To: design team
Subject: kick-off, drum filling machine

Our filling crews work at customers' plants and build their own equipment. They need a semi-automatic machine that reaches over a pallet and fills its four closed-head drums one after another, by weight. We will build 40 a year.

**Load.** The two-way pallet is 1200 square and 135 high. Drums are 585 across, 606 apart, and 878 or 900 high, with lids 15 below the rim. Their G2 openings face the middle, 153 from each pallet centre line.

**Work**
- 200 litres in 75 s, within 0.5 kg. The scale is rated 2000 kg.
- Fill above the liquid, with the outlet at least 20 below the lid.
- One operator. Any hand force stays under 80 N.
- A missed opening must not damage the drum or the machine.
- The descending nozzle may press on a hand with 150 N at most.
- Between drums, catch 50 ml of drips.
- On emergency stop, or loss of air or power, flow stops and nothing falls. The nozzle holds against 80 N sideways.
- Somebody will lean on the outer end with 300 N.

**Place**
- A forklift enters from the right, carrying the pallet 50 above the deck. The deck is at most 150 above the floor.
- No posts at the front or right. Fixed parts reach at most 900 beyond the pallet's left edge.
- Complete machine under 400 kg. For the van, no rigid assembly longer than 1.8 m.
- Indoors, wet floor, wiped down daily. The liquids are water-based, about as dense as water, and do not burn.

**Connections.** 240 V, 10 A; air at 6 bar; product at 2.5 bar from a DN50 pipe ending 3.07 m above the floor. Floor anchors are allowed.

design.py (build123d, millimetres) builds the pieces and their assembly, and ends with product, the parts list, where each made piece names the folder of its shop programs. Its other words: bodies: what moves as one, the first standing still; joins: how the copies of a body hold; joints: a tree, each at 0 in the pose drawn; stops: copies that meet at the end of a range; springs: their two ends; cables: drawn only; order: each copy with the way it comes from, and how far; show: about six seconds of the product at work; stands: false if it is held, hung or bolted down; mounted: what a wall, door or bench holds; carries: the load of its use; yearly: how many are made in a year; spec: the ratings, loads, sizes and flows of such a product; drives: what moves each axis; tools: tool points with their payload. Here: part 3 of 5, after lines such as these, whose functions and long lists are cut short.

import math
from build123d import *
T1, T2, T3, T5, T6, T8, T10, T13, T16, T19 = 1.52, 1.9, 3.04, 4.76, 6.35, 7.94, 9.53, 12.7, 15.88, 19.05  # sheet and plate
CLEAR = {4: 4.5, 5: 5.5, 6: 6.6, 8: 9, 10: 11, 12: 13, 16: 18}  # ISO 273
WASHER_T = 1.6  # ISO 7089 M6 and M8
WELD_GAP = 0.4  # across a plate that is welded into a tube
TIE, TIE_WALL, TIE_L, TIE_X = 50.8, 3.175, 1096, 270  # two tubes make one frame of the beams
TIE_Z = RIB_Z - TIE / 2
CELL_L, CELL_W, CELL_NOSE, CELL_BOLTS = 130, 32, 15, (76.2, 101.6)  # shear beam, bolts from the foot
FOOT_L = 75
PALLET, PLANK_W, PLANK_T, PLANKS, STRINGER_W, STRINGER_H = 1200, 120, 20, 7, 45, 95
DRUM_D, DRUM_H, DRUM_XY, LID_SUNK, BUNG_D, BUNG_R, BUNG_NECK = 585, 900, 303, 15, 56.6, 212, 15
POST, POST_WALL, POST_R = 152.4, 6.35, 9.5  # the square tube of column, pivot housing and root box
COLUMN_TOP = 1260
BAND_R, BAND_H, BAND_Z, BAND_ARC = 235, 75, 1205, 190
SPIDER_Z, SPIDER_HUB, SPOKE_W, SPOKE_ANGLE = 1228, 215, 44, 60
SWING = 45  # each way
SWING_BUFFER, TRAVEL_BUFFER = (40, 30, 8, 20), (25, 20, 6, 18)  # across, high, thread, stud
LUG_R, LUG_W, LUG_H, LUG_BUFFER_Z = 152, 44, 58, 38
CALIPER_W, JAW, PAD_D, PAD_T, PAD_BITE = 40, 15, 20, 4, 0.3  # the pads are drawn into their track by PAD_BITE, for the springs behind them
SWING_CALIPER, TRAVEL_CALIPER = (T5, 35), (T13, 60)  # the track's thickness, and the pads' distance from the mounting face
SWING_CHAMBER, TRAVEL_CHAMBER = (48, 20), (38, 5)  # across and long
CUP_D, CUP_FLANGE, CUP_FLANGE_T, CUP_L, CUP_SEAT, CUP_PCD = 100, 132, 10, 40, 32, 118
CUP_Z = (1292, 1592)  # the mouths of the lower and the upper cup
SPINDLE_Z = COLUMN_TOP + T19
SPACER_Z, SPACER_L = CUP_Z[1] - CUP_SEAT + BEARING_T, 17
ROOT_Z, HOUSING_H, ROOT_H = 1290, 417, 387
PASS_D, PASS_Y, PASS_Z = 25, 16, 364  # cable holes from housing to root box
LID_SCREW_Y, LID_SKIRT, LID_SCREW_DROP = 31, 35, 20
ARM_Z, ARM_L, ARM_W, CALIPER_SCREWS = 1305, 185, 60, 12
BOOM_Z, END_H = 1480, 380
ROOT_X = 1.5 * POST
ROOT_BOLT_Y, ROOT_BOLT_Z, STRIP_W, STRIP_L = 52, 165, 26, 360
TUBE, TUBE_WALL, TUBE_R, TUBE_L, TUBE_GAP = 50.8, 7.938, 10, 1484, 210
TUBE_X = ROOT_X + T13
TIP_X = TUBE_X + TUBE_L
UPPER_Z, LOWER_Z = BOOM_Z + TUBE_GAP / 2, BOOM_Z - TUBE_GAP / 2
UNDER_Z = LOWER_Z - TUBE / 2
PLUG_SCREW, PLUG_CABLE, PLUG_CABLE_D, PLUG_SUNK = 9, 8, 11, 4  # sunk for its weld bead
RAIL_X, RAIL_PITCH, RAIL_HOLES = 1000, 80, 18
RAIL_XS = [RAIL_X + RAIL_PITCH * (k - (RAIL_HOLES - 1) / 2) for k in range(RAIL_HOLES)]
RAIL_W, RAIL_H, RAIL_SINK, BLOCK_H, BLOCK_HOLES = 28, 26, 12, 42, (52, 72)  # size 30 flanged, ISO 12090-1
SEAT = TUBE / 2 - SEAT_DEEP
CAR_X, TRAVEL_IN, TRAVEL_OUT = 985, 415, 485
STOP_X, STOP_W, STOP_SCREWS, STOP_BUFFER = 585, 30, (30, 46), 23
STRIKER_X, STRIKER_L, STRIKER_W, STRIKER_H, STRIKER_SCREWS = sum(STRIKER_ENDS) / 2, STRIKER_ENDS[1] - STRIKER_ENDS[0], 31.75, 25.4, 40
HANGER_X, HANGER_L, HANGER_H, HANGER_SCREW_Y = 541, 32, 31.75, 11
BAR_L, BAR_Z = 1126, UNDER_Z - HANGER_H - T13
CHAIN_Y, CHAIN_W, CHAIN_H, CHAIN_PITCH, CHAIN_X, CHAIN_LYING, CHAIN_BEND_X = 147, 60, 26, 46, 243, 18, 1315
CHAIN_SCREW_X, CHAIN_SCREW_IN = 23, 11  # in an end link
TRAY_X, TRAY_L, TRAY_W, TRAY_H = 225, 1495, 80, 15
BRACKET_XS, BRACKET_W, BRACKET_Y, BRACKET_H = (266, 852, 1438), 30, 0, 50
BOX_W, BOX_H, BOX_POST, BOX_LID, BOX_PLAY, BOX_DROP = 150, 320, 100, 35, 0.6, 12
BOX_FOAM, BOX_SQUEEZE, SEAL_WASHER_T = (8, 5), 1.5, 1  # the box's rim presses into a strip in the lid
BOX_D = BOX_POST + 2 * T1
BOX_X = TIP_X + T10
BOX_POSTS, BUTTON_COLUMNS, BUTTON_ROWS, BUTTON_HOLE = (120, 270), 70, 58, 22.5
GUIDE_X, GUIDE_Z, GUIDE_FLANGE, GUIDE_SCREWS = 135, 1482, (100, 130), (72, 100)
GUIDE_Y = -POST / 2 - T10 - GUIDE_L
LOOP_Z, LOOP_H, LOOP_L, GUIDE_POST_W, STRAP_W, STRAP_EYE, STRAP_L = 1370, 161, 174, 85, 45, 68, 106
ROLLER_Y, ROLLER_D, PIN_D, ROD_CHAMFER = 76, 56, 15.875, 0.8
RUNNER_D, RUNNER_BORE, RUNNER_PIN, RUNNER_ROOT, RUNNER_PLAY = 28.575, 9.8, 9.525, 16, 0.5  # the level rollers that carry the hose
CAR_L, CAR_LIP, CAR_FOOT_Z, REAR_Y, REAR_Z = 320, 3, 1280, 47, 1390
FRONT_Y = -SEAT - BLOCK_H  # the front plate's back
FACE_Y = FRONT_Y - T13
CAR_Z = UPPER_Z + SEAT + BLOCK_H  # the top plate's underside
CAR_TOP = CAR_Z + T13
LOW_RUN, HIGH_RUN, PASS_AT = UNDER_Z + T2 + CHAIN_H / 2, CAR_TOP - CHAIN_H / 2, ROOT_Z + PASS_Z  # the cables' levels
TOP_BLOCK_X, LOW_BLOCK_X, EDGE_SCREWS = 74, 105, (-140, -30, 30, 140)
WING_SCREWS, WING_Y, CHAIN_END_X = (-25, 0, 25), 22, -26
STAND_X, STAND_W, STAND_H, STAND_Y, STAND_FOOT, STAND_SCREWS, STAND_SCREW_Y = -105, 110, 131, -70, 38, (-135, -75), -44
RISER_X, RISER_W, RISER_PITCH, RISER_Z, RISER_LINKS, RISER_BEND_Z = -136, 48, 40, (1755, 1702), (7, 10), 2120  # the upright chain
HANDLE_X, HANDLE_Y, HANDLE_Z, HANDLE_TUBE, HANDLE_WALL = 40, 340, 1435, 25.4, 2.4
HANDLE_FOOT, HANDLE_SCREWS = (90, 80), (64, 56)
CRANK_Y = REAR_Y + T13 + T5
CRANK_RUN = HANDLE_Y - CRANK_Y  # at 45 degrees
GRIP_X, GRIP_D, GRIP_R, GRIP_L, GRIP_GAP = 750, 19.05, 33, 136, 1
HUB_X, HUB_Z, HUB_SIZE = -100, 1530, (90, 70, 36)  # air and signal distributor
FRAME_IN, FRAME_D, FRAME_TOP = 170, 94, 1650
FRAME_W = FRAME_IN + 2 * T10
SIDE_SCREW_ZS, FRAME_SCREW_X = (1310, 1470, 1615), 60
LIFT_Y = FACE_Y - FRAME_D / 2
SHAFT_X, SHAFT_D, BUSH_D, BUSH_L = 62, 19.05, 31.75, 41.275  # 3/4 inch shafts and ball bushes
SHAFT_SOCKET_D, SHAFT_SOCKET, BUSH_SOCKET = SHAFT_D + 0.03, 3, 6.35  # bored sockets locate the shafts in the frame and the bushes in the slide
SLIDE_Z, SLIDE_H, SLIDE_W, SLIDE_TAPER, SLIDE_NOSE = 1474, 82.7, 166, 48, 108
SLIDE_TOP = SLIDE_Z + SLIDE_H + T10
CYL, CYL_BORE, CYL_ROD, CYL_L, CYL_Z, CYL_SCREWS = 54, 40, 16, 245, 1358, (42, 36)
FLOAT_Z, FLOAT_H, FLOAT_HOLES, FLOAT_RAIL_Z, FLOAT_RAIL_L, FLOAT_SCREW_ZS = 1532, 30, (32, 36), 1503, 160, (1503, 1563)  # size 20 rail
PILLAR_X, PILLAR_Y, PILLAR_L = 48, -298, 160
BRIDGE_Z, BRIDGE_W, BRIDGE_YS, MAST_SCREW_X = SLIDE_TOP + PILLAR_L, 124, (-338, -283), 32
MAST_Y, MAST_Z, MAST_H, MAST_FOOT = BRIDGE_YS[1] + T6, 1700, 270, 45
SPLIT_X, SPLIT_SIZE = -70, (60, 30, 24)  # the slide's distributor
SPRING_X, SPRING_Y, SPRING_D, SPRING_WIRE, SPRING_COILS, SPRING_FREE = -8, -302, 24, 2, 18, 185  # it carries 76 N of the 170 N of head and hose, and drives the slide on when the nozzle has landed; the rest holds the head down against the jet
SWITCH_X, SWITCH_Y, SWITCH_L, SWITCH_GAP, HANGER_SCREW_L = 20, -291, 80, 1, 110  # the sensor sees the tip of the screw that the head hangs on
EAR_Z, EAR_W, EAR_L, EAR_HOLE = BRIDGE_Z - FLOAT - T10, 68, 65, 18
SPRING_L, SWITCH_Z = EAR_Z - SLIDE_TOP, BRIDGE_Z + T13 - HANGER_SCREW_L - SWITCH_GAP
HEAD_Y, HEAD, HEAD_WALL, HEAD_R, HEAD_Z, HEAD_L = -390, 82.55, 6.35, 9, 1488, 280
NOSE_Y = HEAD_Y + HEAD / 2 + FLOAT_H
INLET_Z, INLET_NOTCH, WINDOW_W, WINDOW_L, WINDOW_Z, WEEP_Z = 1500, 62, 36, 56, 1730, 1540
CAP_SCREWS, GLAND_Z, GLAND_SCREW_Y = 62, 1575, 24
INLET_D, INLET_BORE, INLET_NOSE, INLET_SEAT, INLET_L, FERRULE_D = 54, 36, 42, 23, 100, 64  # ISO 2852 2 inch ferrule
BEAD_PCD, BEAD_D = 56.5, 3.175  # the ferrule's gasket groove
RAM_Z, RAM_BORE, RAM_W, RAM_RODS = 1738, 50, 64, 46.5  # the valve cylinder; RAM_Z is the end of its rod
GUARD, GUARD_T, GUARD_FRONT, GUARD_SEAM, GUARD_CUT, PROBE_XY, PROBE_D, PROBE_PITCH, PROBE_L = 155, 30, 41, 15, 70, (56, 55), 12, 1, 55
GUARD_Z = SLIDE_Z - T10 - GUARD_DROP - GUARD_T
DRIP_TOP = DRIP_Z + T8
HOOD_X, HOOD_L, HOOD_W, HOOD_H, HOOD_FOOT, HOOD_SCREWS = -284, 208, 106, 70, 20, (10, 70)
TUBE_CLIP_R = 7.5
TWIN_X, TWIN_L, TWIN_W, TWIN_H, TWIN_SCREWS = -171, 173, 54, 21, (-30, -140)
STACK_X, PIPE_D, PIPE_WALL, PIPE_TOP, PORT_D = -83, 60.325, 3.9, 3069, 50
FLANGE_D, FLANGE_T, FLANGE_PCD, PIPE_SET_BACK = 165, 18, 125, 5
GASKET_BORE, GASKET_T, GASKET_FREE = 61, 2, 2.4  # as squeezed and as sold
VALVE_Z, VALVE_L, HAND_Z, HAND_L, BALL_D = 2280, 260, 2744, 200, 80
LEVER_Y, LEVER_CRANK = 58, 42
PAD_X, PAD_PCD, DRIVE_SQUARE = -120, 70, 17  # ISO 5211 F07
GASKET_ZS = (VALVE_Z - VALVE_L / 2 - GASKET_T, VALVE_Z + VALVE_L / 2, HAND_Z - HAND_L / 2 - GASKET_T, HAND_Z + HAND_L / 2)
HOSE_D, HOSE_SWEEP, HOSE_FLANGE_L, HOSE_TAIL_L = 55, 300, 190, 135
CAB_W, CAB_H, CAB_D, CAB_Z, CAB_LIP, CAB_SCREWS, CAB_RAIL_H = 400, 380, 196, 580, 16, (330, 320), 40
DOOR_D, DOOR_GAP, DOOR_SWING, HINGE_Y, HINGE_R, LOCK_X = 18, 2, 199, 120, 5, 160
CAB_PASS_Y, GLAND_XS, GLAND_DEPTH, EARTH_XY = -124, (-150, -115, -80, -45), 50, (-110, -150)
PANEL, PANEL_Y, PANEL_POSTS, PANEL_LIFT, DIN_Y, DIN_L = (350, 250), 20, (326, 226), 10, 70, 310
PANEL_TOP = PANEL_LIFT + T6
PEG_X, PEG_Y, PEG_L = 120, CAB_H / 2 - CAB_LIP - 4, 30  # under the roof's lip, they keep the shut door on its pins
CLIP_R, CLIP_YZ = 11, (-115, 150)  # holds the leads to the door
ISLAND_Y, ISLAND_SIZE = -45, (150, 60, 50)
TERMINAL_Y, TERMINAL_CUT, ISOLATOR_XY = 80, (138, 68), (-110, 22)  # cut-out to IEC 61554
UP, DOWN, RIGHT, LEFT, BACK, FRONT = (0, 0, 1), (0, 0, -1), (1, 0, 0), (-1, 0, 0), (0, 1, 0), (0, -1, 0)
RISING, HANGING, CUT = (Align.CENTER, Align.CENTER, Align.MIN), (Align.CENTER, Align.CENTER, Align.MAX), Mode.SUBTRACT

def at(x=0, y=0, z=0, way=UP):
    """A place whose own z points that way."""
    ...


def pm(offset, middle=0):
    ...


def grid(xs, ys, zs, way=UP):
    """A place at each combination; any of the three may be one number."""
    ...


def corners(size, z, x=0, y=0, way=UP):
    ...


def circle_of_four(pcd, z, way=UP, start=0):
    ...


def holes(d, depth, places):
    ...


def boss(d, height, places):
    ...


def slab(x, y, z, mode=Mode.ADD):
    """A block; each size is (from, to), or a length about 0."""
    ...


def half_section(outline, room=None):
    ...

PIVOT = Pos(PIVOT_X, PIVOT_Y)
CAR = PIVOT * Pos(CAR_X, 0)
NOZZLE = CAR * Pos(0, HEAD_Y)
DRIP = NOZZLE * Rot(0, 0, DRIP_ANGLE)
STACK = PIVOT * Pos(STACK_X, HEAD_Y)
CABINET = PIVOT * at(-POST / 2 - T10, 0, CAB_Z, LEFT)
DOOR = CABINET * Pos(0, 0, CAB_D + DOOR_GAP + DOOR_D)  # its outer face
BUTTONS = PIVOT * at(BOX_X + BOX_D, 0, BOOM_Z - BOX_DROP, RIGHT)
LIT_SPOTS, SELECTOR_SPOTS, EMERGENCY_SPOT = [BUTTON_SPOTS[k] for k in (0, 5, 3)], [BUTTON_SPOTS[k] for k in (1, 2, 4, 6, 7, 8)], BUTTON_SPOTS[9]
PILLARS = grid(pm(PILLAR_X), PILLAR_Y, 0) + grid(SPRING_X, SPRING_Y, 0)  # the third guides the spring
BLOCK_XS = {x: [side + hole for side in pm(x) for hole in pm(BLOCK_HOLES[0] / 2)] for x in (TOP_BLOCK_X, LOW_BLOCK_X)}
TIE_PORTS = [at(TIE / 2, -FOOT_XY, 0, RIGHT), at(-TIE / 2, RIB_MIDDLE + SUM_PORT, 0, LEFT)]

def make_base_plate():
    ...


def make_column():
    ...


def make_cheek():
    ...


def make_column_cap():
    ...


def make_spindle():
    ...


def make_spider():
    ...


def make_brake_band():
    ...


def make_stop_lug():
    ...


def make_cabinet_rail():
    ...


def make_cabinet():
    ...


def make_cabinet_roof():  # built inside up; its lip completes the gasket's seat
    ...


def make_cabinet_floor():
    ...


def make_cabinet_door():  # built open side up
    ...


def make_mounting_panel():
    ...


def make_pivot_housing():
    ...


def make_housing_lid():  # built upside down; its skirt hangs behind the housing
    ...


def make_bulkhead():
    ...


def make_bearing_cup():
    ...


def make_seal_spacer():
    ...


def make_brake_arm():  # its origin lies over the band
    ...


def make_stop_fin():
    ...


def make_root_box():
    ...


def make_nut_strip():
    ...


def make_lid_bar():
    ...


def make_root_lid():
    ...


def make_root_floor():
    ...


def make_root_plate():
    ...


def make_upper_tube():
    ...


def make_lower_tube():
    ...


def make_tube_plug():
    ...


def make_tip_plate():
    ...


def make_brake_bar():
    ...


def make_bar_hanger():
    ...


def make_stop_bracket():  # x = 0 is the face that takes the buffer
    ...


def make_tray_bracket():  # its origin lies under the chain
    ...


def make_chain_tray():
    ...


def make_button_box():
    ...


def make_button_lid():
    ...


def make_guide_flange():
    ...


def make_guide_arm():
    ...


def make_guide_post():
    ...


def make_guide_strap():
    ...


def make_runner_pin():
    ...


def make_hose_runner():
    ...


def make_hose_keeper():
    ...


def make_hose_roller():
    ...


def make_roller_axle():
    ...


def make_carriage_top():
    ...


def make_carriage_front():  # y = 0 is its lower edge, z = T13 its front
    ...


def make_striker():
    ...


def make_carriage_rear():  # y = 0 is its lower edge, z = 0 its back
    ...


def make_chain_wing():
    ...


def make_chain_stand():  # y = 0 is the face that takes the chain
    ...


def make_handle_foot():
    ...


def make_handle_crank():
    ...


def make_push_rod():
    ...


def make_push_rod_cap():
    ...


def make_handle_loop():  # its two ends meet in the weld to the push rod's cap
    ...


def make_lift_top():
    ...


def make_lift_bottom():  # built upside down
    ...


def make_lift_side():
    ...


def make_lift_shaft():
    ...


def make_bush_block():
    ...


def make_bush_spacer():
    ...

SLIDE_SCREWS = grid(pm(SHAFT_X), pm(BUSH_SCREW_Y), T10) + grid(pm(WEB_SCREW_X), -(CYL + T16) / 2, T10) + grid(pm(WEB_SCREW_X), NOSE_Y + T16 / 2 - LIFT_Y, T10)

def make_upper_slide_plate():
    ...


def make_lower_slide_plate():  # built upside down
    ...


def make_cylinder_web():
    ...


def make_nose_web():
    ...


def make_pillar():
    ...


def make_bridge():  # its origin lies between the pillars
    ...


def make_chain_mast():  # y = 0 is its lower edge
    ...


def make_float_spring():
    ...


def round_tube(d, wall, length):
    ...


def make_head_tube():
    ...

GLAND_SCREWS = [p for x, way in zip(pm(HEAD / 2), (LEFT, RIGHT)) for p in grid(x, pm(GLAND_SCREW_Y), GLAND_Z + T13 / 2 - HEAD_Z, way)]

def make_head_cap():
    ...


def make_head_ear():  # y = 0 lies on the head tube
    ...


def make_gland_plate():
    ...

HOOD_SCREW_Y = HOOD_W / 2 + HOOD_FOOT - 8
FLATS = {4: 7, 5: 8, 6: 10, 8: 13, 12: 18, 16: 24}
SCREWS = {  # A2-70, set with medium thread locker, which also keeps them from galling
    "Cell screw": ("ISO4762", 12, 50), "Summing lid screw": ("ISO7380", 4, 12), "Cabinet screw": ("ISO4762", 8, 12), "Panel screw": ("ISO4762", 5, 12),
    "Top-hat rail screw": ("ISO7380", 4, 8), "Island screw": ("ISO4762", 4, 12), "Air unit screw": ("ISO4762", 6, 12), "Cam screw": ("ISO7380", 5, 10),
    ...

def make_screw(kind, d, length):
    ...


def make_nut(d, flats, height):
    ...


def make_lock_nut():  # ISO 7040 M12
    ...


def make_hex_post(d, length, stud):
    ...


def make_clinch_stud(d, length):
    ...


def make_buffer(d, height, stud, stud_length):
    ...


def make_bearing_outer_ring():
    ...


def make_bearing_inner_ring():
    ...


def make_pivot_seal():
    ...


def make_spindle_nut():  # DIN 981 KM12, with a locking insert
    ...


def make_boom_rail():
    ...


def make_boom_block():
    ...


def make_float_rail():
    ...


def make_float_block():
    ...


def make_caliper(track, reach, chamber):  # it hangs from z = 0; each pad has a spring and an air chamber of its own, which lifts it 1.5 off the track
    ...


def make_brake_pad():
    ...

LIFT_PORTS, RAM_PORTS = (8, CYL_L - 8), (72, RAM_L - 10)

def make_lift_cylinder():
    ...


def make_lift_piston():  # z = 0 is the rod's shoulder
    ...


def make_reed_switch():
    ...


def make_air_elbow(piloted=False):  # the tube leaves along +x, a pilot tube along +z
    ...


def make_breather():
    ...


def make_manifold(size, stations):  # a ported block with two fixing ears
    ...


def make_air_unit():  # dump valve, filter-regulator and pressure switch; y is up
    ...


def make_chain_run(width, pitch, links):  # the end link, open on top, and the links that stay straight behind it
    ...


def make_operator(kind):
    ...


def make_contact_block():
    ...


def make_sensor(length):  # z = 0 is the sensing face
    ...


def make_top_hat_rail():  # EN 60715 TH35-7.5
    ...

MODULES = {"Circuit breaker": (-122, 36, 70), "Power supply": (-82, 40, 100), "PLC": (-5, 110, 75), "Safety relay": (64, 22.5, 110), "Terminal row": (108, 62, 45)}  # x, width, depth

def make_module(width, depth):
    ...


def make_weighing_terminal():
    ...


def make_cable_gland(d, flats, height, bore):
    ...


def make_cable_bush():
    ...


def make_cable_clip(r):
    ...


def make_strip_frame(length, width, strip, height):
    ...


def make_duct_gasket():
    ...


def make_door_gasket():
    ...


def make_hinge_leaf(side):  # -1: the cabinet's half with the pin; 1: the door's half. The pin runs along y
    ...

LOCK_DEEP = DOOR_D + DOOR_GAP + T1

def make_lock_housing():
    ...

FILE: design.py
def make_lock_insert():
    with BuildPart() as insert:
        revolve(half_section([(5.97, -LOCK_DEEP), (5.97, -6), (8.4, -6), (8.4, -3)]), Axis.Z)
        slab(8, 8, (-LOCK_DEEP - 2.8, 4))
        holes(5, 13, [at(z=-LOCK_DEEP - 2.8, way=DOWN)])
    return insert.part


def make_lock_cam():  # its ramp of 16 degrees leads behind the lip and draws the door 4 in
    with BuildPart() as cam:
        slab((-10, 14), 18, (-3, 0))
        with BuildSketch(Plane.YZ.offset(14)):
            Polygon((-9, -3), (4, -3), (18, -7), (18, -4), (4, 0), (-9, 0), align=None)
        extrude(amount=18)
        Cylinder(33.5, 20, mode=Mode.INTERSECT)
        slab(8.1, 8.1, (-3, 0), CUT)
    return cam.part


def make_load_cell():  # its origin lies under the foot's hole
    with BuildPart() as cell:
        slab((CELL_NOSE - CELL_L, CELL_NOSE), CELL_W, (0, CELL_W))
        holes(12, CELL_W, [at(z=CELL_W)])
        holes(CLEAR[12], CELL_W, grid([-x for x in CELL_BOLTS], 0, CELL_W))
        holes(22, 10, [at(-38, y, CELL_W / 2, way) for y, way in zip(pm(CELL_W / 2), (FRONT, BACK))])  # gauge pockets
    return cell.part


def make_swivel_foot():
    with BuildPart() as foot:
        revolve(half_section([(28, 0), (28, 8), (12, 16), (9, 24), (6, 24), (6, FOOT_L)]), Axis.Z)
    return foot.part


# ================================================================ bought: valves and hose
def pipe_flange(z):
    boss(FLANGE_D, FLANGE_T, [at(z=z)])
    holes(CLEAR[16], FLANGE_T, circle_of_four(FLANGE_PCD, z + FLANGE_T))


def make_weld_flange():
    with BuildPart() as flange:
        pipe_flange(0)
        Hole((PIPE_D + WELD_GAP) / 2)
    return flange.part


def make_flange_gasket():  # full face, EN 1514-1
    with BuildPart() as gasket:
        Cylinder(FLANGE_D / 2, GASKET_FREE)
        Hole(GASKET_BORE / 2)
        holes(CLEAR[16], GASKET_FREE, circle_of_four(FLANGE_PCD, GASKET_FREE / 2))
    return gasket.part


def ball_seat(length, way, reach):
    pipe_flange(-length / 2)
    pipe_flange(length / 2 - FLANGE_T)
    holes(PORT_D, length, [at(z=length / 2)])
    Sphere(BALL_D / 2 + 0.04, rotation=(0, 0, 45), mode=CUT)
    holes(20.08, reach, [at(*(reach * v for v in way), way)])


def valve_ball(way, across, reach):
    Sphere(BALL_D / 2, rotation=(0, 0, 45))
    boss(20, reach, [at(way=way)])
    holes(PORT_D, BALL_D, [at(*(BALL_D / 2 * v for v in across), across)])


def make_hand_valve_body():
    with BuildPart() as body:
        half = [(34, HAND_L / 2 - 1), (34, 55), (45, 44), (45, 32), (43.5, 31)]  # two end pieces on a barrel
        revolve(half_section([(r, -z) for r, z in half] + half[::-1]), Axis.Z)
        boss(40, LEVER_Y, [at(way=BACK)])
        boss(70, 8, [at(y=LEVER_Y, way=FRONT)])
        boss(8, 8, [at(-20, LEVER_Y, -19, BACK), at(19, LEVER_Y, 20, BACK)])  # stop pins
        ball_seat(HAND_L, BACK, LEVER_Y)
    return body.part


def make_hand_valve_ball():
    with BuildPart() as ball:
        valve_ball(BACK, RIGHT, LEVER_Y + 1)
        slab(14, (LEVER_Y, LEVER_Y + 9), 14)
        with BuildSketch(Plane.XZ.offset(-LEVER_Y - 9)):  # the lever's nut
            RegularPolygon(11, 6, major_radius=False)
        extrude(amount=-7)
    return ball.part


def make_hand_valve_lever():
    with BuildPart() as lever:
        with BuildSketch():
            Polygon((0, 0), (0, 8), (-24, 8), (-46, LEVER_CRANK + 8), (-65, LEVER_CRANK + 8), (-65, LEVER_CRANK), (-51, LEVER_CRANK), (-29, 0), align=None)
        extrude(amount=15, both=True)
        boss(30, 8, [at(way=BACK)])
        slab((0, 46), (0, 8), 30)  # the tail, with an eye for a padlock
        slab((30, 46), (0, 8), 40)
        holes(7, 8, [at(38, 8, 0, BACK)])
        slab((-168, -58), (LEVER_CRANK - 2, LEVER_CRANK + 10), 36)
        slab(14, (0, 8), 14, CUT)
    return lever.part


def make_ball_valve_body():
    with BuildPart() as body:
        slab(118, 118, 125)
        chamfer(body.edges(), 7)
        boss(76, VALVE_L - 2, [at(z=1 - VALVE_L / 2)])
        boss(96, 66, [at(way=RIGHT)])
        with BuildSketch(Plane.YZ.offset(66)):  # the cover's bolt heads
            with PolarLocations(38, 6):
                RegularPolygon(FLATS[8] / 2, 6, major_radius=False)
        extrude(amount=5)
        slab((-70, 0), 96, 96)  # the stem's cover
        boss(44, -PAD_X, [at(way=LEFT)])
        boss(90, 12, [at(PAD_X, way=RIGHT)])
        holes(CLEAR[8], 12, [at(PAD_X, way=LEFT) * p for p in circle_of_four(PAD_PCD, 0, start=45)])
        ball_seat(VALVE_L, LEFT, -PAD_X)
    return body.part


def make_ball_valve_ball():
    with BuildPart() as ball:
        valve_ball(LEFT, BACK, 1 - PAD_X)
        slab((PAD_X - 18, PAD_X - 1), DRIVE_SQUARE, DRIVE_SQUARE)
    return ball.part


ACTUATOR, ACTUATOR_CAP, PILOT_X = (134, 116, 246), 34, -55


def make_actuator():  # x = 0 is the pad
    with BuildPart() as case:
        high, wide, long = ACTUATOR
        half = [(0, 42), (-14, wide / 2), (-92, wide / 2), (-122, 34), (-high, 30)]
        with BuildSketch() as section:
            Polygon(*half, *[(x, -y) for x, y in half[::-1]], align=None)
            fillet(section.vertices(), 5)
        extrude(amount=long / 2, both=True)
        for z, way in zip(pm(long / 2), (DOWN, UP)):  # spring caps and their screws
            with Locations(at(-62, 0, z, way)):
                Cone(wide / 2 - 2, wide / 2 - 8, ACTUATOR_CAP, align=RISING)
                Box(16, wide - 20, ACTUATOR_CAP + 3, align=RISING)  # rib
            boss(12, 8, grid(-14, pm(42), z, way) + grid(-119, pm(26), z, way))
        for x in (-30, -70):  # flutes of the extruded case
            slab(pm(2, x), (-wide / 2, 2 - wide / 2), long - 24, CUT)
        boss(16, 22, grid(-112, -36, pm(24), FRONT))  # travel stops
        holes(34.1, high, [at(way=RIGHT)])
        holes(46, 60, [at(-30, way=RIGHT)])
        holes(8, 16, [at(way=RIGHT) * p for p in circle_of_four(PAD_PCD, 0, start=45)])
        holes(5, 10, grid(pm(16, PILOT_X), wide / 2, 0, BACK))  # NAMUR pad, VDI/VDE 3845
    return case.part


def make_actuator_pinion():
    with BuildPart() as pinion:
        boss(34, ACTUATOR[0] + 2, [at(-1.5, way=LEFT)])
        boss(44, 59.8, [at(-30.1, way=LEFT)])
        slab((-ACTUATOR[0] - 20, -10), 12, 22)
        slab((-19, 0), DRIVE_SQUARE + 0.05, DRIVE_SQUARE + 0.05, CUT)
    return pinion.part


def make_pilot_valve():  # y is up
    with BuildPart() as valve:
        slab(46, (-30, 45), (0, 27))
        slab(32, (45, 95), (0, 32))
        slab(28, (55, 88), (32, 80))
        holes(CLEAR[5], 27, grid(pm(16), 0, 27))
    return valve.part


def make_hose_flange_end():
    with BuildPart() as end:
        revolve(half_section([(31, -HOSE_FLANGE_L), (31, -100), (28, -98), (28, -40), (38, -FLANGE_T)]), Axis.Z)
        pipe_flange(-FLANGE_T)
        Hole(22.5)
    return end.part


def make_hose_clamp_end():
    with BuildPart() as end:
        revolve(half_section([(FERRULE_D / 2, 0), (FERRULE_D / 2, 2.85), (INLET_D / 2, 4.7), (INLET_D / 2, 20), (30, 22), (30, HOSE_TAIL_L)]), Axis.Z)
        Hole(23.75)
        Torus(BEAD_PCD / 2, BEAD_D / 2, mode=CUT)
    return end.part


def make_clamp_gasket():
    with BuildPart() as gasket:
        r, t = BEAD_PCD / 2, GASKET_FREE / 2
        face = [(23.75, t), (r - 1.5, t), (r - 0.7, t + 1.3), (r + 0.7, t + 1.3), (r + 1.5, t), (FERRULE_D / 2, t)]
        revolve(half_section([(x, -z) for x, z in face], face), Axis.Z)
    return gasket.part


def make_clamp_half(nut):  # ISO 2852; the half on -y carries the wing nut
    with BuildPart() as half:
        grip = [(INLET_D / 2 + 1, 9), (INLET_D / 2 + 1, 5.33), (FERRULE_D / 2 + 1, 3.48)]
        revolve(half_section([(41, -9), (41, 9)], [(r, -z) for r, z in grip] + grip[::-1]), Axis.Z, 180)
        slab(14, (38, 52), 14)
        if nut:
            with Locations((0, 62, 0)):
                Cylinder(20, 8, rotation=(0, 90, 0))
    return half.part


# ================================================================ the customer's pallet and drums
def make_pallet():
    with BuildPart() as pallet:
        for z, count in ((0, 3), (PLANK_T + STRINGER_H, PLANKS)):
            with BuildSketch(Plane.XY.offset(z)):
                with GridLocations((PALLET - PLANK_W) / (count - 1), 1, count, 1):
                    Rectangle(PLANK_W, PALLET)
            extrude(amount=PLANK_T)
        with BuildSketch(Plane.XY.offset(PLANK_T)):
            with GridLocations(1, (PALLET - STRINGER_W) / 2, 1, 3):
                Rectangle(PALLET, STRINGER_W)
        extrude(amount=STRINGER_H)
    return pallet.part


def make_drum():
    r, wall, chime = DRUM_D / 2, 1, 14
    lower = [(75 + 34 * k, 11, 6) for k in range(5)] + [(305, 14, 9)]  # beads: height, half width, rise
    beads = lower + [(DRUM_H - z, half, rise) for z, half, rise in lower[::-1]]
    with BuildPart() as drum:
        with BuildSketch(Plane.XZ):
            with BuildLine():
                last = 0
                for z, half, rise in beads:
                    Line((r, last), (r, z - half))
                    ThreePointArc((r, z - half), (r + rise, z), (r, z + half))
                    last = z + half
                Polyline((r, last), (r, DRUM_H - 3), (r - 3, DRUM_H), (r - chime + 3, DRUM_H), (r - chime - 3, DRUM_H - LID_SUNK), (0, DRUM_H - LID_SUNK),
                         (0, LID_SUNK), (r - chime, LID_SUNK), (r - chime, 0), (r, 0))
            make_face()
        revolve(axis=Axis.Z)
        holes(DRUM_D - 2 * wall, DRUM_H - 2 * (LID_SUNK + wall), [at(z=DRUM_H - LID_SUNK - wall)])
        boss(BUNG_D + 2 * wall, BUNG_NECK, [at(BUNG_R, 0, DRUM_H - LID_SUNK, DOWN)])
        holes(BUNG_D, BUNG_NECK, [at(BUNG_R, 0, DRUM_H - LID_SUNK)])
        boss(44, 8, [at(-BUNG_R - 15, 0, DRUM_H - LID_SUNK)])  # the G3/4 vent plug
        holes(24, 5, [at(-BUNG_R - 15, 0, DRUM_H - LID_SUNK + 8)])
    return drum.part


# ================================================================ assembly
OVER = Rot(0, 180, 0)  # turns a plate over about y
STOPS = [PIVOT * Rot(0, 0, side * SWING) * at(-LUG_R, -side * (T13 / 2 + SWING_BUFFER[1] + T19), SPIDER_Z + T16, BACK if side > 0 else FRONT) for side in (-1, 1)]
CUPS = [PIVOT * at(z=z, way=way) for z, way in zip(CUP_Z, (UP, DOWN))]
SWING_BRAKE = PIVOT * at(-BAND_R - T5 / 2, 0, ARM_Z)
TRAVEL_BRAKE = CAR * at(0, FRONT_Y, BAR_Z + T13 / 2, FRONT) * Rot(0, 0, -90)
RAILS = [PIVOT * at(RAIL_X, 0, UPPER_Z + SEAT), PIVOT * at(RAIL_X, -SEAT, LOWER_Z, FRONT)]
TRAVEL_STOPS = [CAR * at(0, -TUBE / 2, UPPER_Z, FRONT) * Rot(0, 0, turn) * Pos(STOP_X, 0) for turn in (180, 0)]
HANGERS = [CAR * Rot(0, 0, turn) * Pos(-HANGER_X, 0, UNDER_Z - HANGER_H / 2) for turn in (0, 180)]
STRAPS = [PIVOT * Pos(GUIDE_X, GUIDE_Y, LOOP_Z) * OVER, PIVOT * Pos(GUIDE_X, GUIDE_Y, LOOP_Z + LOOP_H)]
RUNNERS = [strap * at(0, -STRAP_L, T10 / 2, FRONT) for strap in STRAPS]
FRAME_ENDS = [CAR * Pos(0, LIFT_Y, CAR_FOOT_Z + T13) * OVER, CAR * Pos(0, LIFT_Y, FRAME_TOP - T13)]
SLIDE_PLATES = [CAR * Pos(0, LIFT_Y, SLIDE_Z + SLIDE_H), CAR * Pos(0, LIFT_Y, SLIDE_Z) * OVER]
SLIDE_MIDDLE = SLIDE_Z + SLIDE_H / 2
CHAIN_ENDS = [PIVOT * at(CHAIN_X, CHAIN_Y, UNDER_Z + T2), CAR * at(CHAIN_END_X, CHAIN_Y, CAR_TOP, DOWN),
              CAR * at(RISER_X, STAND_Y, RISER_Z[0], FRONT) * Rot(0, 0, 90), CAR * at(RISER_X, MAST_Y, RISER_Z[1], BACK) * Rot(0, 0, 90)]
HUB = CAR * at(HUB_X, REAR_Y + T13, HUB_Z, BACK)
SPLIT = CAR * at(SPLIT_X, MAST_Y, MAST_Z + MAST_FOOT / 2, BACK)
RAM = NOZZLE * Pos(0, 0, HEAD_Z + HEAD_L + T10)
CHECK = CAR * at(0, LIFT_Y - CYL / 2, CYL_Z + LIFT_PORTS[1], FRONT) * Rot(0, 0, 180)
CLAMP = NOZZLE * at(-INLET_SEAT - INLET_L - GASKET_T / 2, 0, INLET_Z, LEFT)
TWIN = DRIP * Pos(TWIN_X, 0, DRIP_TOP)
TUBE_CLIP = DRIP * Pos(HOOD_X - HOOD_L / 2 + 12, HOOD_SCREW_Y - 1, DRIP_TOP + T1 + TUBE_CLIP_R) * Rot(0, -90, 0)
PAD = STACK * Pos(PAD_X, 0, VALVE_Z)
PAD_BOLTS = [PAD * at(way=RIGHT) * p for p in circle_of_four(PAD_PCD, 12, start=45)]
PILOT = PAD * at(PILOT_X, ACTUATOR[1] / 2, 0, BACK)
HINGES = [CABINET * Pos(-CAB_W / 2 - HINGE_R, y, CAB_D + DOOR_GAP / 2) for y in pm(HINGE_Y)]

LOCK = DOOR * Pos(LOCK_X, 0)
EARTHS = [CABINET * Pos(*EARTH_XY), DOOR * at(*EARTH_XY, 0, DOWN)]
CLIP = CABINET * Pos(T1 + CLIP_R - CAB_W / 2, *CLIP_YZ)
BEAMS = [Rot(0, 0, 180), Location()]
TIES = [Pos(-TIE_X, 0, TIE_Z) * OVER, Pos(TIE_X, 0, TIE_Z)]
BUSHES = [("Cabinet", CABINET * p) for p in grid(pm(PASS_Y), CAB_PASS_Y, T1)] + [(holder, PIVOT * p) for holder, places in (
    ("Column", grid(-POST / 2, pm(PASS_Y), CAB_Z + CAB_PASS_Y, LEFT)), ("Pivot housing", grid(POST / 2 - POST_WALL, pm(PASS_Y), PASS_AT, LEFT)),
    ("Root box", grid(POST / 2 + POST_WALL, pm(PASS_Y), PASS_AT, RIGHT) + grid(pm(PASS_Y, POST), POST / 2, LOW_RUN, BACK)
     + [at(ROOT_X - POST_WALL, 0, UPPER_Z, LEFT), at(GUIDE_X, POST_WALL - POST / 2, GUIDE_Z, BACK)])) for p in places]
BUSHES += [(f"Cross tie-{k + 1}", tie * p) for k, tie in enumerate(TIES) for p in TIE_PORTS]
GLANDS = [CABINET * p for p in grid(GLAND_XS, -CAB_H / 2, GLAND_DEPTH, FRONT)]
AIR_UNIT = PIVOT * at(0, POST / 2, CAB_Z, BACK)
FLANGE_BOLTS = [STACK * Pos(0, 0, z + GASKET_T / 2) * at(way=way) * p for z, way in zip(GASKET_ZS, (DOWN, UP) * 2) for p in circle_of_four(FLANGE_PCD, FLANGE_T + GASKET_T / 2)]

if __name__ == "__main__":
    def copies(piece, places, on=Location()):
        return [on * place * piece for place in places]

    def screws(name, places, on=Location()):
        return copies(make_screw(*SCREWS[name]), places, on)

    def pads(caliper, track, reach):
        return copies(make_brake_pad(), [at(x, 0, -reach, way) for x, way in zip(pm(track / 2 - PAD_BITE), (LEFT, RIGHT))], caliper)

    assembly = Compound(children=[
        PIVOT * make_base_plate(),  # Base plate-1
        PIVOT * Pos(0, 0, T13) * make_column(),  # Column-1
        *copies(make_cheek(), [at(0, -POST / 2, T13, FRONT), at(0, POST / 2, T13, BACK)], PIVOT),  # Cheek
        PIVOT * Pos(0, 0, COLUMN_TOP) * make_column_cap(),  # Column cap-1
        PIVOT * Pos(0, 0, SPINDLE_Z) * make_spindle(),  # Spindle-1
        PIVOT * Pos(0, 0, SPIDER_Z) * make_spider(),  # Spider-1
        PIVOT * Pos(0, 0, BAND_Z) * Rot(0, 0, 180 - BAND_ARC / 2) * make_brake_band(),  # Brake band-1
        *copies(make_stop_lug(), STOPS),  # Stop lug
        *copies(make_buffer(*SWING_BUFFER), [p * Pos(0, LUG_BUFFER_Z, T19) for p in STOPS]),  # Swing buffer
        *copies(make_stop_bracket(), TRAVEL_STOPS),  # Stop bracket
        *screws("Stop screw", [stop * p for stop in TRAVEL_STOPS for p in grid(STOP_SCREWS, 0, T8)]),  # Stop screw
        *copies(make_buffer(*TRAVEL_BUFFER), [stop * at(0, 0, STOP_BUFFER, LEFT) for stop in TRAVEL_STOPS]),  # Travel buffer
        *copies(make_cabinet_rail(), grid(0, pm(CAB_SCREWS[1] / 2), -T10), CABINET),  # Cabinet rail
        AIR_UNIT * make_air_unit(),  # Air unit-1
        *screws("Air unit screw", grid(pm(45), 0, 5), AIR_UNIT),  # Air unit screw

        CABINET * make_cabinet(),  # Cabinet-1
        CABINET * at(y=CAB_H / 2, way=FRONT) * make_cabinet_roof(),  # Cabinet roof-1
        CABINET * at(y=-CAB_H / 2, way=BACK) * make_cabinet_floor(),  # Cabinet floor-1
        CABINET * at(0, (CAB_RAIL_H - CAB_SCREWS[1]) / 2, 0, DOWN) * make_duct_gasket(),  # Duct gasket-1
        *screws("Cabinet screw", corners(CAB_SCREWS, T1), CABINET),  # Cabinet screw
        *copies(round_tube(7.1, 1.05, PANEL_LIFT), corners(PANEL_POSTS, 0, 0, PANEL_Y), CABINET),  # Panel standoff
        *copies(make_clinch_stud(5, 12), EARTHS),  # Earth stud
        *copies(round_tube(10, 2.35, 0.6), [p * Pos(0, 0, T1) for p in EARTHS]),  # Toothed washer
        *copies(make_nut(5, 8, 4.7), [p * Pos(0, 0, T1 + 0.6) for p in EARTHS]),  # Earth nut
        CLIP * make_cable_clip(CLIP_R),  # Cable clip-1
        *copies(make_cable_bush(), [place for _, place in BUSHES]),  # Cable bush
        CABINET * Pos(0, PANEL_Y, PANEL_LIFT) * make_mounting_panel(),  # Mounting panel-1
        *screws("Panel screw", corners(PANEL_POSTS, PANEL_TOP, 0, PANEL_Y), CABINET),  # Panel screw
        CABINET * Pos(0, DIN_Y, PANEL_TOP) * make_top_hat_rail(),  # Top-hat rail-1
        *screws("Top-hat rail screw", grid(pm(DIN_L / 2 - 10), DIN_Y, PANEL_TOP + 1), CABINET),  # Top-hat rail screw
        CABINET * Pos(MODULES["Circuit breaker"][0], DIN_Y, PANEL_TOP) * make_module(*MODULES["Circuit breaker"][1:]),  # Circuit breaker-1
        CABINET * Pos(MODULES["Power supply"][0], DIN_Y, PANEL_TOP) * make_module(*MODULES["Power supply"][1:]),  # Power supply-1
        CABINET * Pos(MODULES["PLC"][0], DIN_Y, PANEL_TOP) * make_module(*MODULES["PLC"][1:]),  # PLC-1
        CABINET * Pos(MODULES["Safety relay"][0], DIN_Y, PANEL_TOP) * make_module(*MODULES["Safety relay"][1:]),  # Safety relay-1
        CABINET * Pos(MODULES["Terminal row"][0], DIN_Y, PANEL_TOP) * make_module(*MODULES["Terminal row"][1:]),  # Terminal row-1
        CABINET * Pos(0, ISLAND_Y, PANEL_TOP) * make_manifold(ISLAND_SIZE, 5),  # Valve island-1
        *screws("Island screw", grid(pm(ISLAND_SIZE[0] / 2 - 6), ISLAND_Y, PANEL_TOP + 5), CABINET),  # Island screw
        *copies(make_cable_gland(16, 19, 25, 8), GLANDS),  # Cable gland
        *copies(make_nut(16, 19, 2.8), [p * at(z=-T1, way=DOWN) for p in GLANDS]),  # Gland nut
        DOOR * at(way=DOWN) * make_cabinet_door(),  # Cabinet door-1
        DOOR * at(z=-T1, way=DOWN) * make_door_gasket(),  # Door gasket-1
        *copies(make_clinch_stud(6, PEG_L), grid(pm(PEG_X), PEG_Y, 0, DOWN), DOOR),  # Door peg
        *copies(make_hinge_leaf(-1), HINGES),  # Hinge pin leaf
        *copies(make_hinge_leaf(1), HINGES),  # Hinge door leaf
        LOCK * make_lock_housing(),  # Lock housing-1
        LOCK * at(z=-T1, way=DOWN) * make_nut(22, 26, 4),  # Lock nut-1
        LOCK * make_lock_insert(),  # Lock insert-1
        LOCK * Pos(0, 0, -LOCK_DEEP) * Rot(0, 0, -90) * make_lock_cam(),  # Lock cam-1
        *screws("Cam screw", [at(z=-LOCK_DEEP - 3, way=DOWN)], LOCK),  # Cam screw
        DOOR * Pos(0, TERMINAL_Y) * make_weighing_terminal(),  # Weighing terminal-1
        DOOR * Pos(*ISOLATOR_XY) * make_operator("selector"),  # Isolator knob-1
        DOOR * Pos(*ISOLATOR_XY, -T1) * make_contact_block(),  # Isolator switch-1

        PIVOT * Pos(0, 0, ROOT_Z) * make_pivot_housing(),  # Pivot housing-1
        *copies(make_bulkhead(), [p * at(z=CUP_FLANGE_T + T16, way=DOWN) for p in CUPS]),  # Bulkhead
        *copies(make_bearing_cup(), CUPS),  # Bearing cup
        *screws("Cup screw", [cup * p for cup in CUPS for p in circle_of_four(CUP_PCD, 0, DOWN, 45)]),  # Cup screw
        *copies(make_bearing_outer_ring(), [p * at(z=CUP_SEAT, way=DOWN) for p in CUPS]),  # Bearing outer ring
        *copies(make_bearing_inner_ring(), [p * at(z=CUP_SEAT, way=DOWN) for p in CUPS]),  # Bearing inner ring
        *copies(make_pivot_seal(), [p * Pos(0, 0, 1) for p in CUPS]),  # Pivot seal
        PIVOT * Pos(0, 0, SPACER_Z) * make_seal_spacer(),  # Seal spacer-1
        PIVOT * Pos(0, 0, SPACER_Z + SPACER_L) * make_spindle_nut(),  # Spindle nut-1
        PIVOT * at(0, 0, ROOT_Z + HOUSING_H + T3, DOWN) * make_housing_lid(),  # Housing lid-1
        *copies(round_tube(10, 2.35, 4), grid(-POST / 2, pm(LID_SCREW_Y), ROOT_Z + HOUSING_H - LID_SCREW_DROP, LEFT), PIVOT),  # Lid spacer
        *screws("Housing lid screw", grid(-POST / 2 - 4 - T3, pm(LID_SCREW_Y), ROOT_Z + HOUSING_H - LID_SCREW_DROP, LEFT), PIVOT),  # Housing lid screw
        SWING_BRAKE * make_brake_arm(),  # Brake arm-1
        PIVOT * at(-LUG_R, T13 / 2, ARM_Z, FRONT) * make_stop_fin(),  # Stop fin-1
        *copies(round_tube(12, 2.8, WASHER_T), grid(pm(CALIPER_SCREWS), 0, T13), SWING_BRAKE),  # Caliper washer
        SWING_BRAKE * make_caliper(*SWING_CALIPER, SWING_CHAMBER),  # Swing caliper-1
        *pads(SWING_BRAKE, *SWING_CALIPER),  # Swing pad
        *screws("Swing caliper screw", grid(pm(CALIPER_SCREWS), 0, T13 + WASHER_T), SWING_BRAKE),  # Swing caliper screw
        PIVOT * Pos(POST, 0, ROOT_Z) * make_root_box(),  # Root box-1
        *copies(make_nut_strip(), grid(ROOT_X - POST_WALL - T13, pm(ROOT_BOLT_Y), BOOM_Z, RIGHT), PIVOT),  # Nut strip
        PIVOT * Pos(POST, 0, ROOT_Z + ROOT_H - T6) * make_lid_bar(),  # Lid bar-1
        PIVOT * Pos(POST, 0, ROOT_Z + 3) * make_root_floor(),  # Root floor-1
        PIVOT * Pos(POST, 0, ROOT_Z + ROOT_H) * make_root_lid(),  # Root lid-1
        *screws("Root lid screw", grid(POST, pm(LID_SCREW_Y), ROOT_Z + ROOT_H + T3), PIVOT),  # Root lid screw

        PIVOT * at(ROOT_X, 0, BOOM_Z, RIGHT) * make_root_plate(),  # Root plate-1
        *screws("Root screw", grid(TUBE_X, pm(ROOT_BOLT_Y), (BOOM_Z, *pm(ROOT_BOLT_Z, BOOM_Z)), RIGHT), PIVOT),  # Root screw
        PIVOT * Pos(TUBE_X, 0, UPPER_Z) * make_upper_tube(),  # Upper tube-1
        PIVOT * Pos(TUBE_X, 0, LOWER_Z) * make_lower_tube(),  # Lower tube-1
        *copies(make_tube_plug(), grid(TIP_X - PLUG_SUNK - T13, 0, (UPPER_Z, LOWER_Z), RIGHT), PIVOT),  # Tube plug
        *copies(make_boom_rail(), RAILS),  # Boom rail
        *screws("Rail screw", [rail * Pos(x - RAIL_X, 0, RAIL_H - RAIL_SINK) for rail in RAILS for x in RAIL_XS]),  # Rail screw
        PIVOT * at(TIP_X, 0, BOOM_Z, RIGHT) * make_tip_plate(),  # Tip plate-1
        PIVOT * at(BOX_X + T1 + 2, PLUG_CABLE, UPPER_Z - PLUG_CABLE, LEFT) * round_tube(PLUG_CABLE_D + 0.5, 1.65, 32),  # Tip grommet-1
        *screws("Tip screw", [at(BOX_X, v, z + v, RIGHT) for z in (UPPER_Z, LOWER_Z) for v in pm(PLUG_SCREW)], PIVOT),  # Tip screw
        *copies(make_bar_hanger(), HANGERS),  # Bar hanger
        CAR * Pos(0, 0, BAR_Z + T13 / 2) * make_brake_bar(),  # Brake bar-1
        *screws("Bar screw", grid(pm(HANGER_X), pm(HANGER_SCREW_Y), BAR_Z, DOWN), CAR),  # Bar screw
        *copies(make_tray_bracket(), grid(BRACKET_XS, CHAIN_Y, UNDER_Z - T6), PIVOT),  # Tray bracket
        PIVOT * Pos(TRAY_X + TRAY_L / 2, CHAIN_Y, UNDER_Z) * make_chain_tray(),  # Chain tray-1
        BUTTONS * Pos(0, 0, -BOX_D) * make_button_box(),  # Button box-1
        *copies(make_hex_post(5, BOX_POST, 10), corners(BOX_POSTS, T1 - BOX_D), BUTTONS),  # Box post
        BUTTONS * at(way=DOWN) * make_button_lid(),  # Button lid-1
        BUTTONS * at(z=-T1, way=DOWN) * make_strip_frame(BOX_W - 2 * T1 - BOX_PLAY, BOX_H - 2 * T1 - BOX_PLAY, *BOX_FOAM),  # Button gasket-1
        *copies(round_tube(10, 2.35, SEAL_WASHER_T), corners(BOX_POSTS, 0), BUTTONS),  # Sealing washer
        *screws("Button lid screw", corners(BOX_POSTS, SEAL_WASHER_T), BUTTONS),  # Button lid screw
        BUTTONS * LIT_SPOTS[0] * make_operator("button"),  # Stop button-1
        BUTTONS * LIT_SPOTS[1] * make_operator("button"),  # Start button-1
        BUTTONS * LIT_SPOTS[2] * make_operator("button"),  # Reset button-1
        BUTTONS * EMERGENCY_SPOT * make_operator("mushroom"),  # Emergency stop-1
        *copies(make_operator("selector"), SELECTOR_SPOTS, BUTTONS),  # Selector knob
        *copies(make_contact_block(), SELECTOR_SPOTS, BUTTONS * Pos(0, 0, -T1)),  # Contact block
        *copies(make_contact_block(), LIT_SPOTS, BUTTONS * Pos(0, 0, -T1)),  # Lamp contact block
        BUTTONS * Pos(0, 0, -T1) * EMERGENCY_SPOT * make_contact_block(),  # Emergency contact block-1

        PIVOT * at(GUIDE_X, -POST / 2, GUIDE_Z, FRONT) * make_guide_flange(),  # Guide flange-1
        *screws("Guide screw", corners(GUIDE_SCREWS, T10), PIVOT * at(GUIDE_X, -POST / 2, GUIDE_Z, FRONT)),  # Guide screw
        PIVOT * at(GUIDE_X, -POST / 2 - T10, GUIDE_Z, FRONT) * make_guide_arm(),  # Guide arm-1
        PIVOT * at(GUIDE_X, GUIDE_Y, LOOP_Z, FRONT) * make_guide_post(),  # Guide post-1
        *copies(make_guide_strap(), STRAPS),  # Guide strap
        *copies(make_runner_pin(), [p * Pos(0, 0, -RUNNER_ROOT) for p in RUNNERS]),  # Runner pin
        *copies(make_hose_runner(), [p * Pos(0, 0, RUNNER_PLAY) for p in RUNNERS]),  # Hose runner
        PIVOT * Pos(GUIDE_X, GUIDE_Y - ROLLER_Y, LOOP_Z) * make_roller_axle(),  # Roller axle-1
        PIVOT * Pos(GUIDE_X, GUIDE_Y - ROLLER_Y, LOOP_Z) * make_hose_roller(),  # Hose roller-1
        *screws("Axle screw", [p * Pos(0, -ROLLER_Y, T10) for p in STRAPS]),  # Axle screw
        PIVOT * at(GUIDE_X, GUIDE_Y - LOOP_L, LOOP_Z + LOOP_H / 2, FRONT) * make_hose_keeper(),  # Hose keeper-1
        *screws("Keeper screw", [p * Pos(0, 0, LOOP_L - STRAP_L + T5) for p in RUNNERS]),  # Keeper screw

        CAR * Pos(0, 0, CAR_Z) * make_carriage_top(),  # Carriage top-1
        CAR * at(0, FRONT_Y, CAR_FOOT_Z, FRONT) * make_carriage_front(),  # Carriage front-1
        CAR * at(0, REAR_Y + T13, REAR_Z, FRONT) * make_carriage_rear(),  # Carriage rear-1
        *screws("Carriage screw", grid(EDGE_SCREWS, (FRONT_Y - T13 / 2, REAR_Y + T13 / 2), CAR_TOP), CAR),  # Carriage screw
        *copies(make_boom_block(), [rail * Pos(CAR_X - RAIL_X, 0) * Rot(0, 0, turn) * Pos(half, 0) for rail, half in zip(RAILS, BLOCK_XS) for turn in (180, 0)]),  # Boom block
        *screws("Block screw", [rail * Pos(CAR_X - RAIL_X, 0) * p for rail, xs in zip(RAILS, BLOCK_XS.values()) for p in grid(xs, pm(BLOCK_HOLES[1] / 2), BLOCK_H + T13)]),  # Block screw
        TRAVEL_BRAKE * make_caliper(*TRAVEL_CALIPER, TRAVEL_CHAMBER),  # Travel caliper-1
        *pads(TRAVEL_BRAKE, *TRAVEL_CALIPER),  # Travel pad
        *screws("Travel caliper screw", grid(pm(CALIPER_SCREWS), 0, T13), TRAVEL_BRAKE),  # Travel caliper screw
        CAR * Pos(STRIKER_X, FRONT_Y + STRIKER_W / 2, UPPER_Z) * make_striker(),  # Striker-1
        *screws("Striker screw", grid(pm(STRIKER_SCREWS, STRIKER_X), FACE_Y, UPPER_Z, FRONT), CAR),  # Striker screw
        CAR * Pos(0, 0, CAR_TOP) * make_chain_wing(),  # Chain wing-1
        CAR * Pos(STAND_X, STAND_Y, CAR_TOP) * make_chain_stand(),  # Chain stand-1
        *screws("Bracket screw", grid(WING_SCREWS, WING_Y, CAR_TOP + T6) + grid(STAND_SCREWS, STAND_SCREW_Y, CAR_TOP + T5), CAR),  # Bracket screw
        CHAIN_ENDS[0] * make_chain_run(CHAIN_W, CHAIN_PITCH, CHAIN_LYING),  # Boom chain run-1
        CHAIN_ENDS[1] * make_chain_run(CHAIN_W, CHAIN_PITCH, 2),  # Boom chain end-1
        CHAIN_ENDS[2] * make_chain_run(RISER_W, RISER_PITCH, RISER_LINKS[0]),  # Lift chain fixed run-1
        CHAIN_ENDS[3] * make_chain_run(RISER_W, RISER_PITCH, RISER_LINKS[1]),  # Lift chain moving run-1
        *screws("Chain screw", [end * p for end, w in zip(CHAIN_ENDS, (CHAIN_W, CHAIN_W, RISER_W, RISER_W)) for p in grid(CHAIN_SCREW_X, pm(w / 2 - CHAIN_SCREW_IN), 2)]),  # Chain screw
        HUB * make_manifold(HUB_SIZE, 4),  # Carriage distributor-1
        SPLIT * make_manifold(SPLIT_SIZE, 3),  # Slide distributor-1
        *screws("Distributor screw", [on * p for on, size in ((HUB, HUB_SIZE), (SPLIT, SPLIT_SIZE)) for p in grid(pm(size[0] / 2 - 6), 0, 5)]),  # Distributor screw
        CAR * at(HANDLE_X, REAR_Y + T13, HANDLE_Z, BACK) * make_handle_foot(),  # Handle foot-1
        *screws("Handle screw", corners(HANDLE_SCREWS, 0), CAR * at(HANDLE_X, CRANK_Y, HANDLE_Z, BACK)),  # Handle screw
        CAR * Pos(HANDLE_X, CRANK_Y, HANDLE_Z) * Rot(0, 0, 45) * make_handle_crank(),  # Handle crank-1
        CAR * Pos(HANDLE_X + CRANK_RUN, HANDLE_Y, HANDLE_Z) * make_push_rod(),  # Push rod-1
        CAR * at(GRIP_X - GRIP_D / 2, HANDLE_Y, HANDLE_Z, LEFT) * make_push_rod_cap(),  # Push rod cap-1
        CAR * Pos(GRIP_X, HANDLE_Y, HANDLE_Z) * make_handle_loop(),  # Handle loop-1

        FRAME_ENDS[0] * make_lift_bottom(),  # Lift bottom-1
        FRAME_ENDS[1] * make_lift_top(),  # Lift top-1
        *screws("Frame screw", [end * p for end in FRAME_ENDS for p in grid(pm(FRAME_SCREW_X), FRAME_D / 2 + T13, T13 / 2, BACK)]),  # Frame screw
        *copies(make_lift_side(), grid((-FRAME_W / 2, FRAME_IN / 2), LIFT_Y, CAR_FOOT_Z + T13, RIGHT), CAR),  # Lift side
        *screws("Side screw", grid(pm((FRAME_IN + T10) / 2), FRONT_Y, SIDE_SCREW_ZS, BACK), CAR),  # Side screw
        *copies(make_lift_shaft(), grid(pm(SHAFT_X), LIFT_Y, CAR_FOOT_Z + T13 - SHAFT_SOCKET), CAR),  # Lift shaft
        *screws("Shaft screw", [end * p for end in FRAME_ENDS for p in grid(pm(SHAFT_X), 0, T13)]),  # Shaft screw
        SLIDE_PLATES[0] * make_upper_slide_plate(),  # Upper slide plate-1
        SLIDE_PLATES[1] * make_lower_slide_plate(),  # Lower slide plate-1
        *screws("Slide screw", [plate * p for plate in SLIDE_PLATES for p in SLIDE_SCREWS]),  # Slide screw
        *copies(make_bush_block(), grid(pm(SHAFT_X), LIFT_Y, SLIDE_Z), CAR),  # Bush block
        *copies(round_tube(BUSH_D, (BUSH_D - SHAFT_D - 0.04) / 2, BUSH_L), grid(pm(SHAFT_X), LIFT_Y, (SLIDE_Z - BUSH_SOCKET, SLIDE_Z + SLIDE_H + BUSH_SOCKET - BUSH_L)), CAR),  # Ball bush
        *copies(make_bush_spacer(), grid(pm(SHAFT_X), LIFT_Y, SLIDE_Z - BUSH_SOCKET + BUSH_L), CAR),  # Bush spacer
        CAR * at(0, LIFT_Y - CYL / 2, SLIDE_MIDDLE, FRONT) * make_cylinder_web(),  # Cylinder web-1
        CAR * at(0, NOSE_Y, SLIDE_MIDDLE, BACK) * make_nose_web(),  # Nose web-1
        CAR * Pos(0, LIFT_Y, CYL_Z) * make_lift_cylinder(),  # Lift cylinder-1
        FRAME_ENDS[1] * make_lift_piston(),  # Lift piston-1
        FRAME_ENDS[1] * Pos(0, 0, T13) * make_lock_nut(),  # Piston nut-1
        *screws("Cylinder screw", corners(CYL_SCREWS, T16), CAR * at(0, LIFT_Y - CYL / 2, SLIDE_MIDDLE, FRONT)),  # Cylinder screw
        *copies(make_reed_switch(), grid(CYL / 2, LIFT_Y, (CYL_Z + 22, CYL_Z + CYL_L - 23)), CAR),  # Reed switch
        CHECK * make_air_elbow(True),  # Check elbow-1
        CAR * at(0, LIFT_Y - CYL / 2, CYL_Z + LIFT_PORTS[0], FRONT) * make_breather(),  # Breather-1
        *copies(make_air_elbow(), [p * Rot(0, 0, -45) for p in grid(0, RAM_W / 2, RAM_PORTS, BACK)], RAM),  # Air elbow
        *copies(make_pillar(), PILLARS, CAR * Pos(0, 0, SLIDE_TOP)),  # Pillar
        *screws("Pillar screw", [p * at(z=SLIDE_TOP - T10, way=DOWN) for p in PILLARS], CAR),  # Pillar screw
        CAR * Pos(0, PILLAR_Y, BRIDGE_Z) * make_bridge(),  # Bridge-1
        *screws("Bridge screw", PILLARS, CAR * Pos(0, 0, BRIDGE_Z + T13)),  # Bridge screw
        CAR * at(0, MAST_Y, MAST_Z, FRONT) * make_chain_mast(),  # Chain mast-1
        *screws("Mast screw", grid(pm(MAST_SCREW_X), MAST_Y, BRIDGE_Z + T13 / 2, BACK), CAR),  # Mast screw
        CAR * Pos(SWITCH_X, SWITCH_Y, SWITCH_Z) * make_sensor(SWITCH_L),  # Collision sensor-1
        *copies(make_nut(12, 17, 4), [CAR * Pos(SWITCH_X, SWITCH_Y, SLIDE_TOP), NOZZLE * Pos(*PROBE_XY, GUARD_Z + GUARD_T)]),  # Sensor nut
        NOZZLE * at(0, HEAD / 2, FLOAT_Z, BACK) * Rot(0, 0, 90) * make_float_block(),  # Float block-1
        *screws("Float block screw", corners(FLOAT_HOLES, T16), CAR * at(0, NOSE_Y, FLOAT_Z, BACK)),  # Float block screw

        NOZZLE * Pos(0, 0, HEAD_Z) * make_head_tube(),  # Head tube-1
        NOZZLE * Pos(0, 0, HEAD_Z + HEAD_L) * make_head_cap(),  # Head cap-1
        NOZZLE * Pos(0, HEAD / 2, EAR_Z) * make_head_ear(),  # Head ear-1
        NOZZLE * at(0, HEAD / 2, FLOAT_RAIL_Z, BACK) * Rot(0, 0, 90) * make_float_rail(),  # Float rail-1
        *screws("Float rail screw", grid(0, HEAD / 2 + 9, FLOAT_SCREW_ZS, BACK), NOZZLE),  # Float rail screw
        CAR * Pos(SPRING_X, SPRING_Y, SLIDE_TOP) * make_float_spring(),  # Float spring-1
        *screws("Hanger screw", grid(SWITCH_X, SWITCH_Y, BRIDGE_Z + T13), CAR),  # Hanger screw
        CAR * at(SWITCH_X, SWITCH_Y, EAR_Z, DOWN) * make_nut(8, 13, 6.8),  # Hanger nut-1
        NOZZLE * Pos(0, 0, GLAND_Z) * make_gland_plate(),  # Gland plate-1
        *screws("Gland screw", GLAND_SCREWS, NOZZLE * Pos(0, 0, HEAD_Z)),  # Gland screw
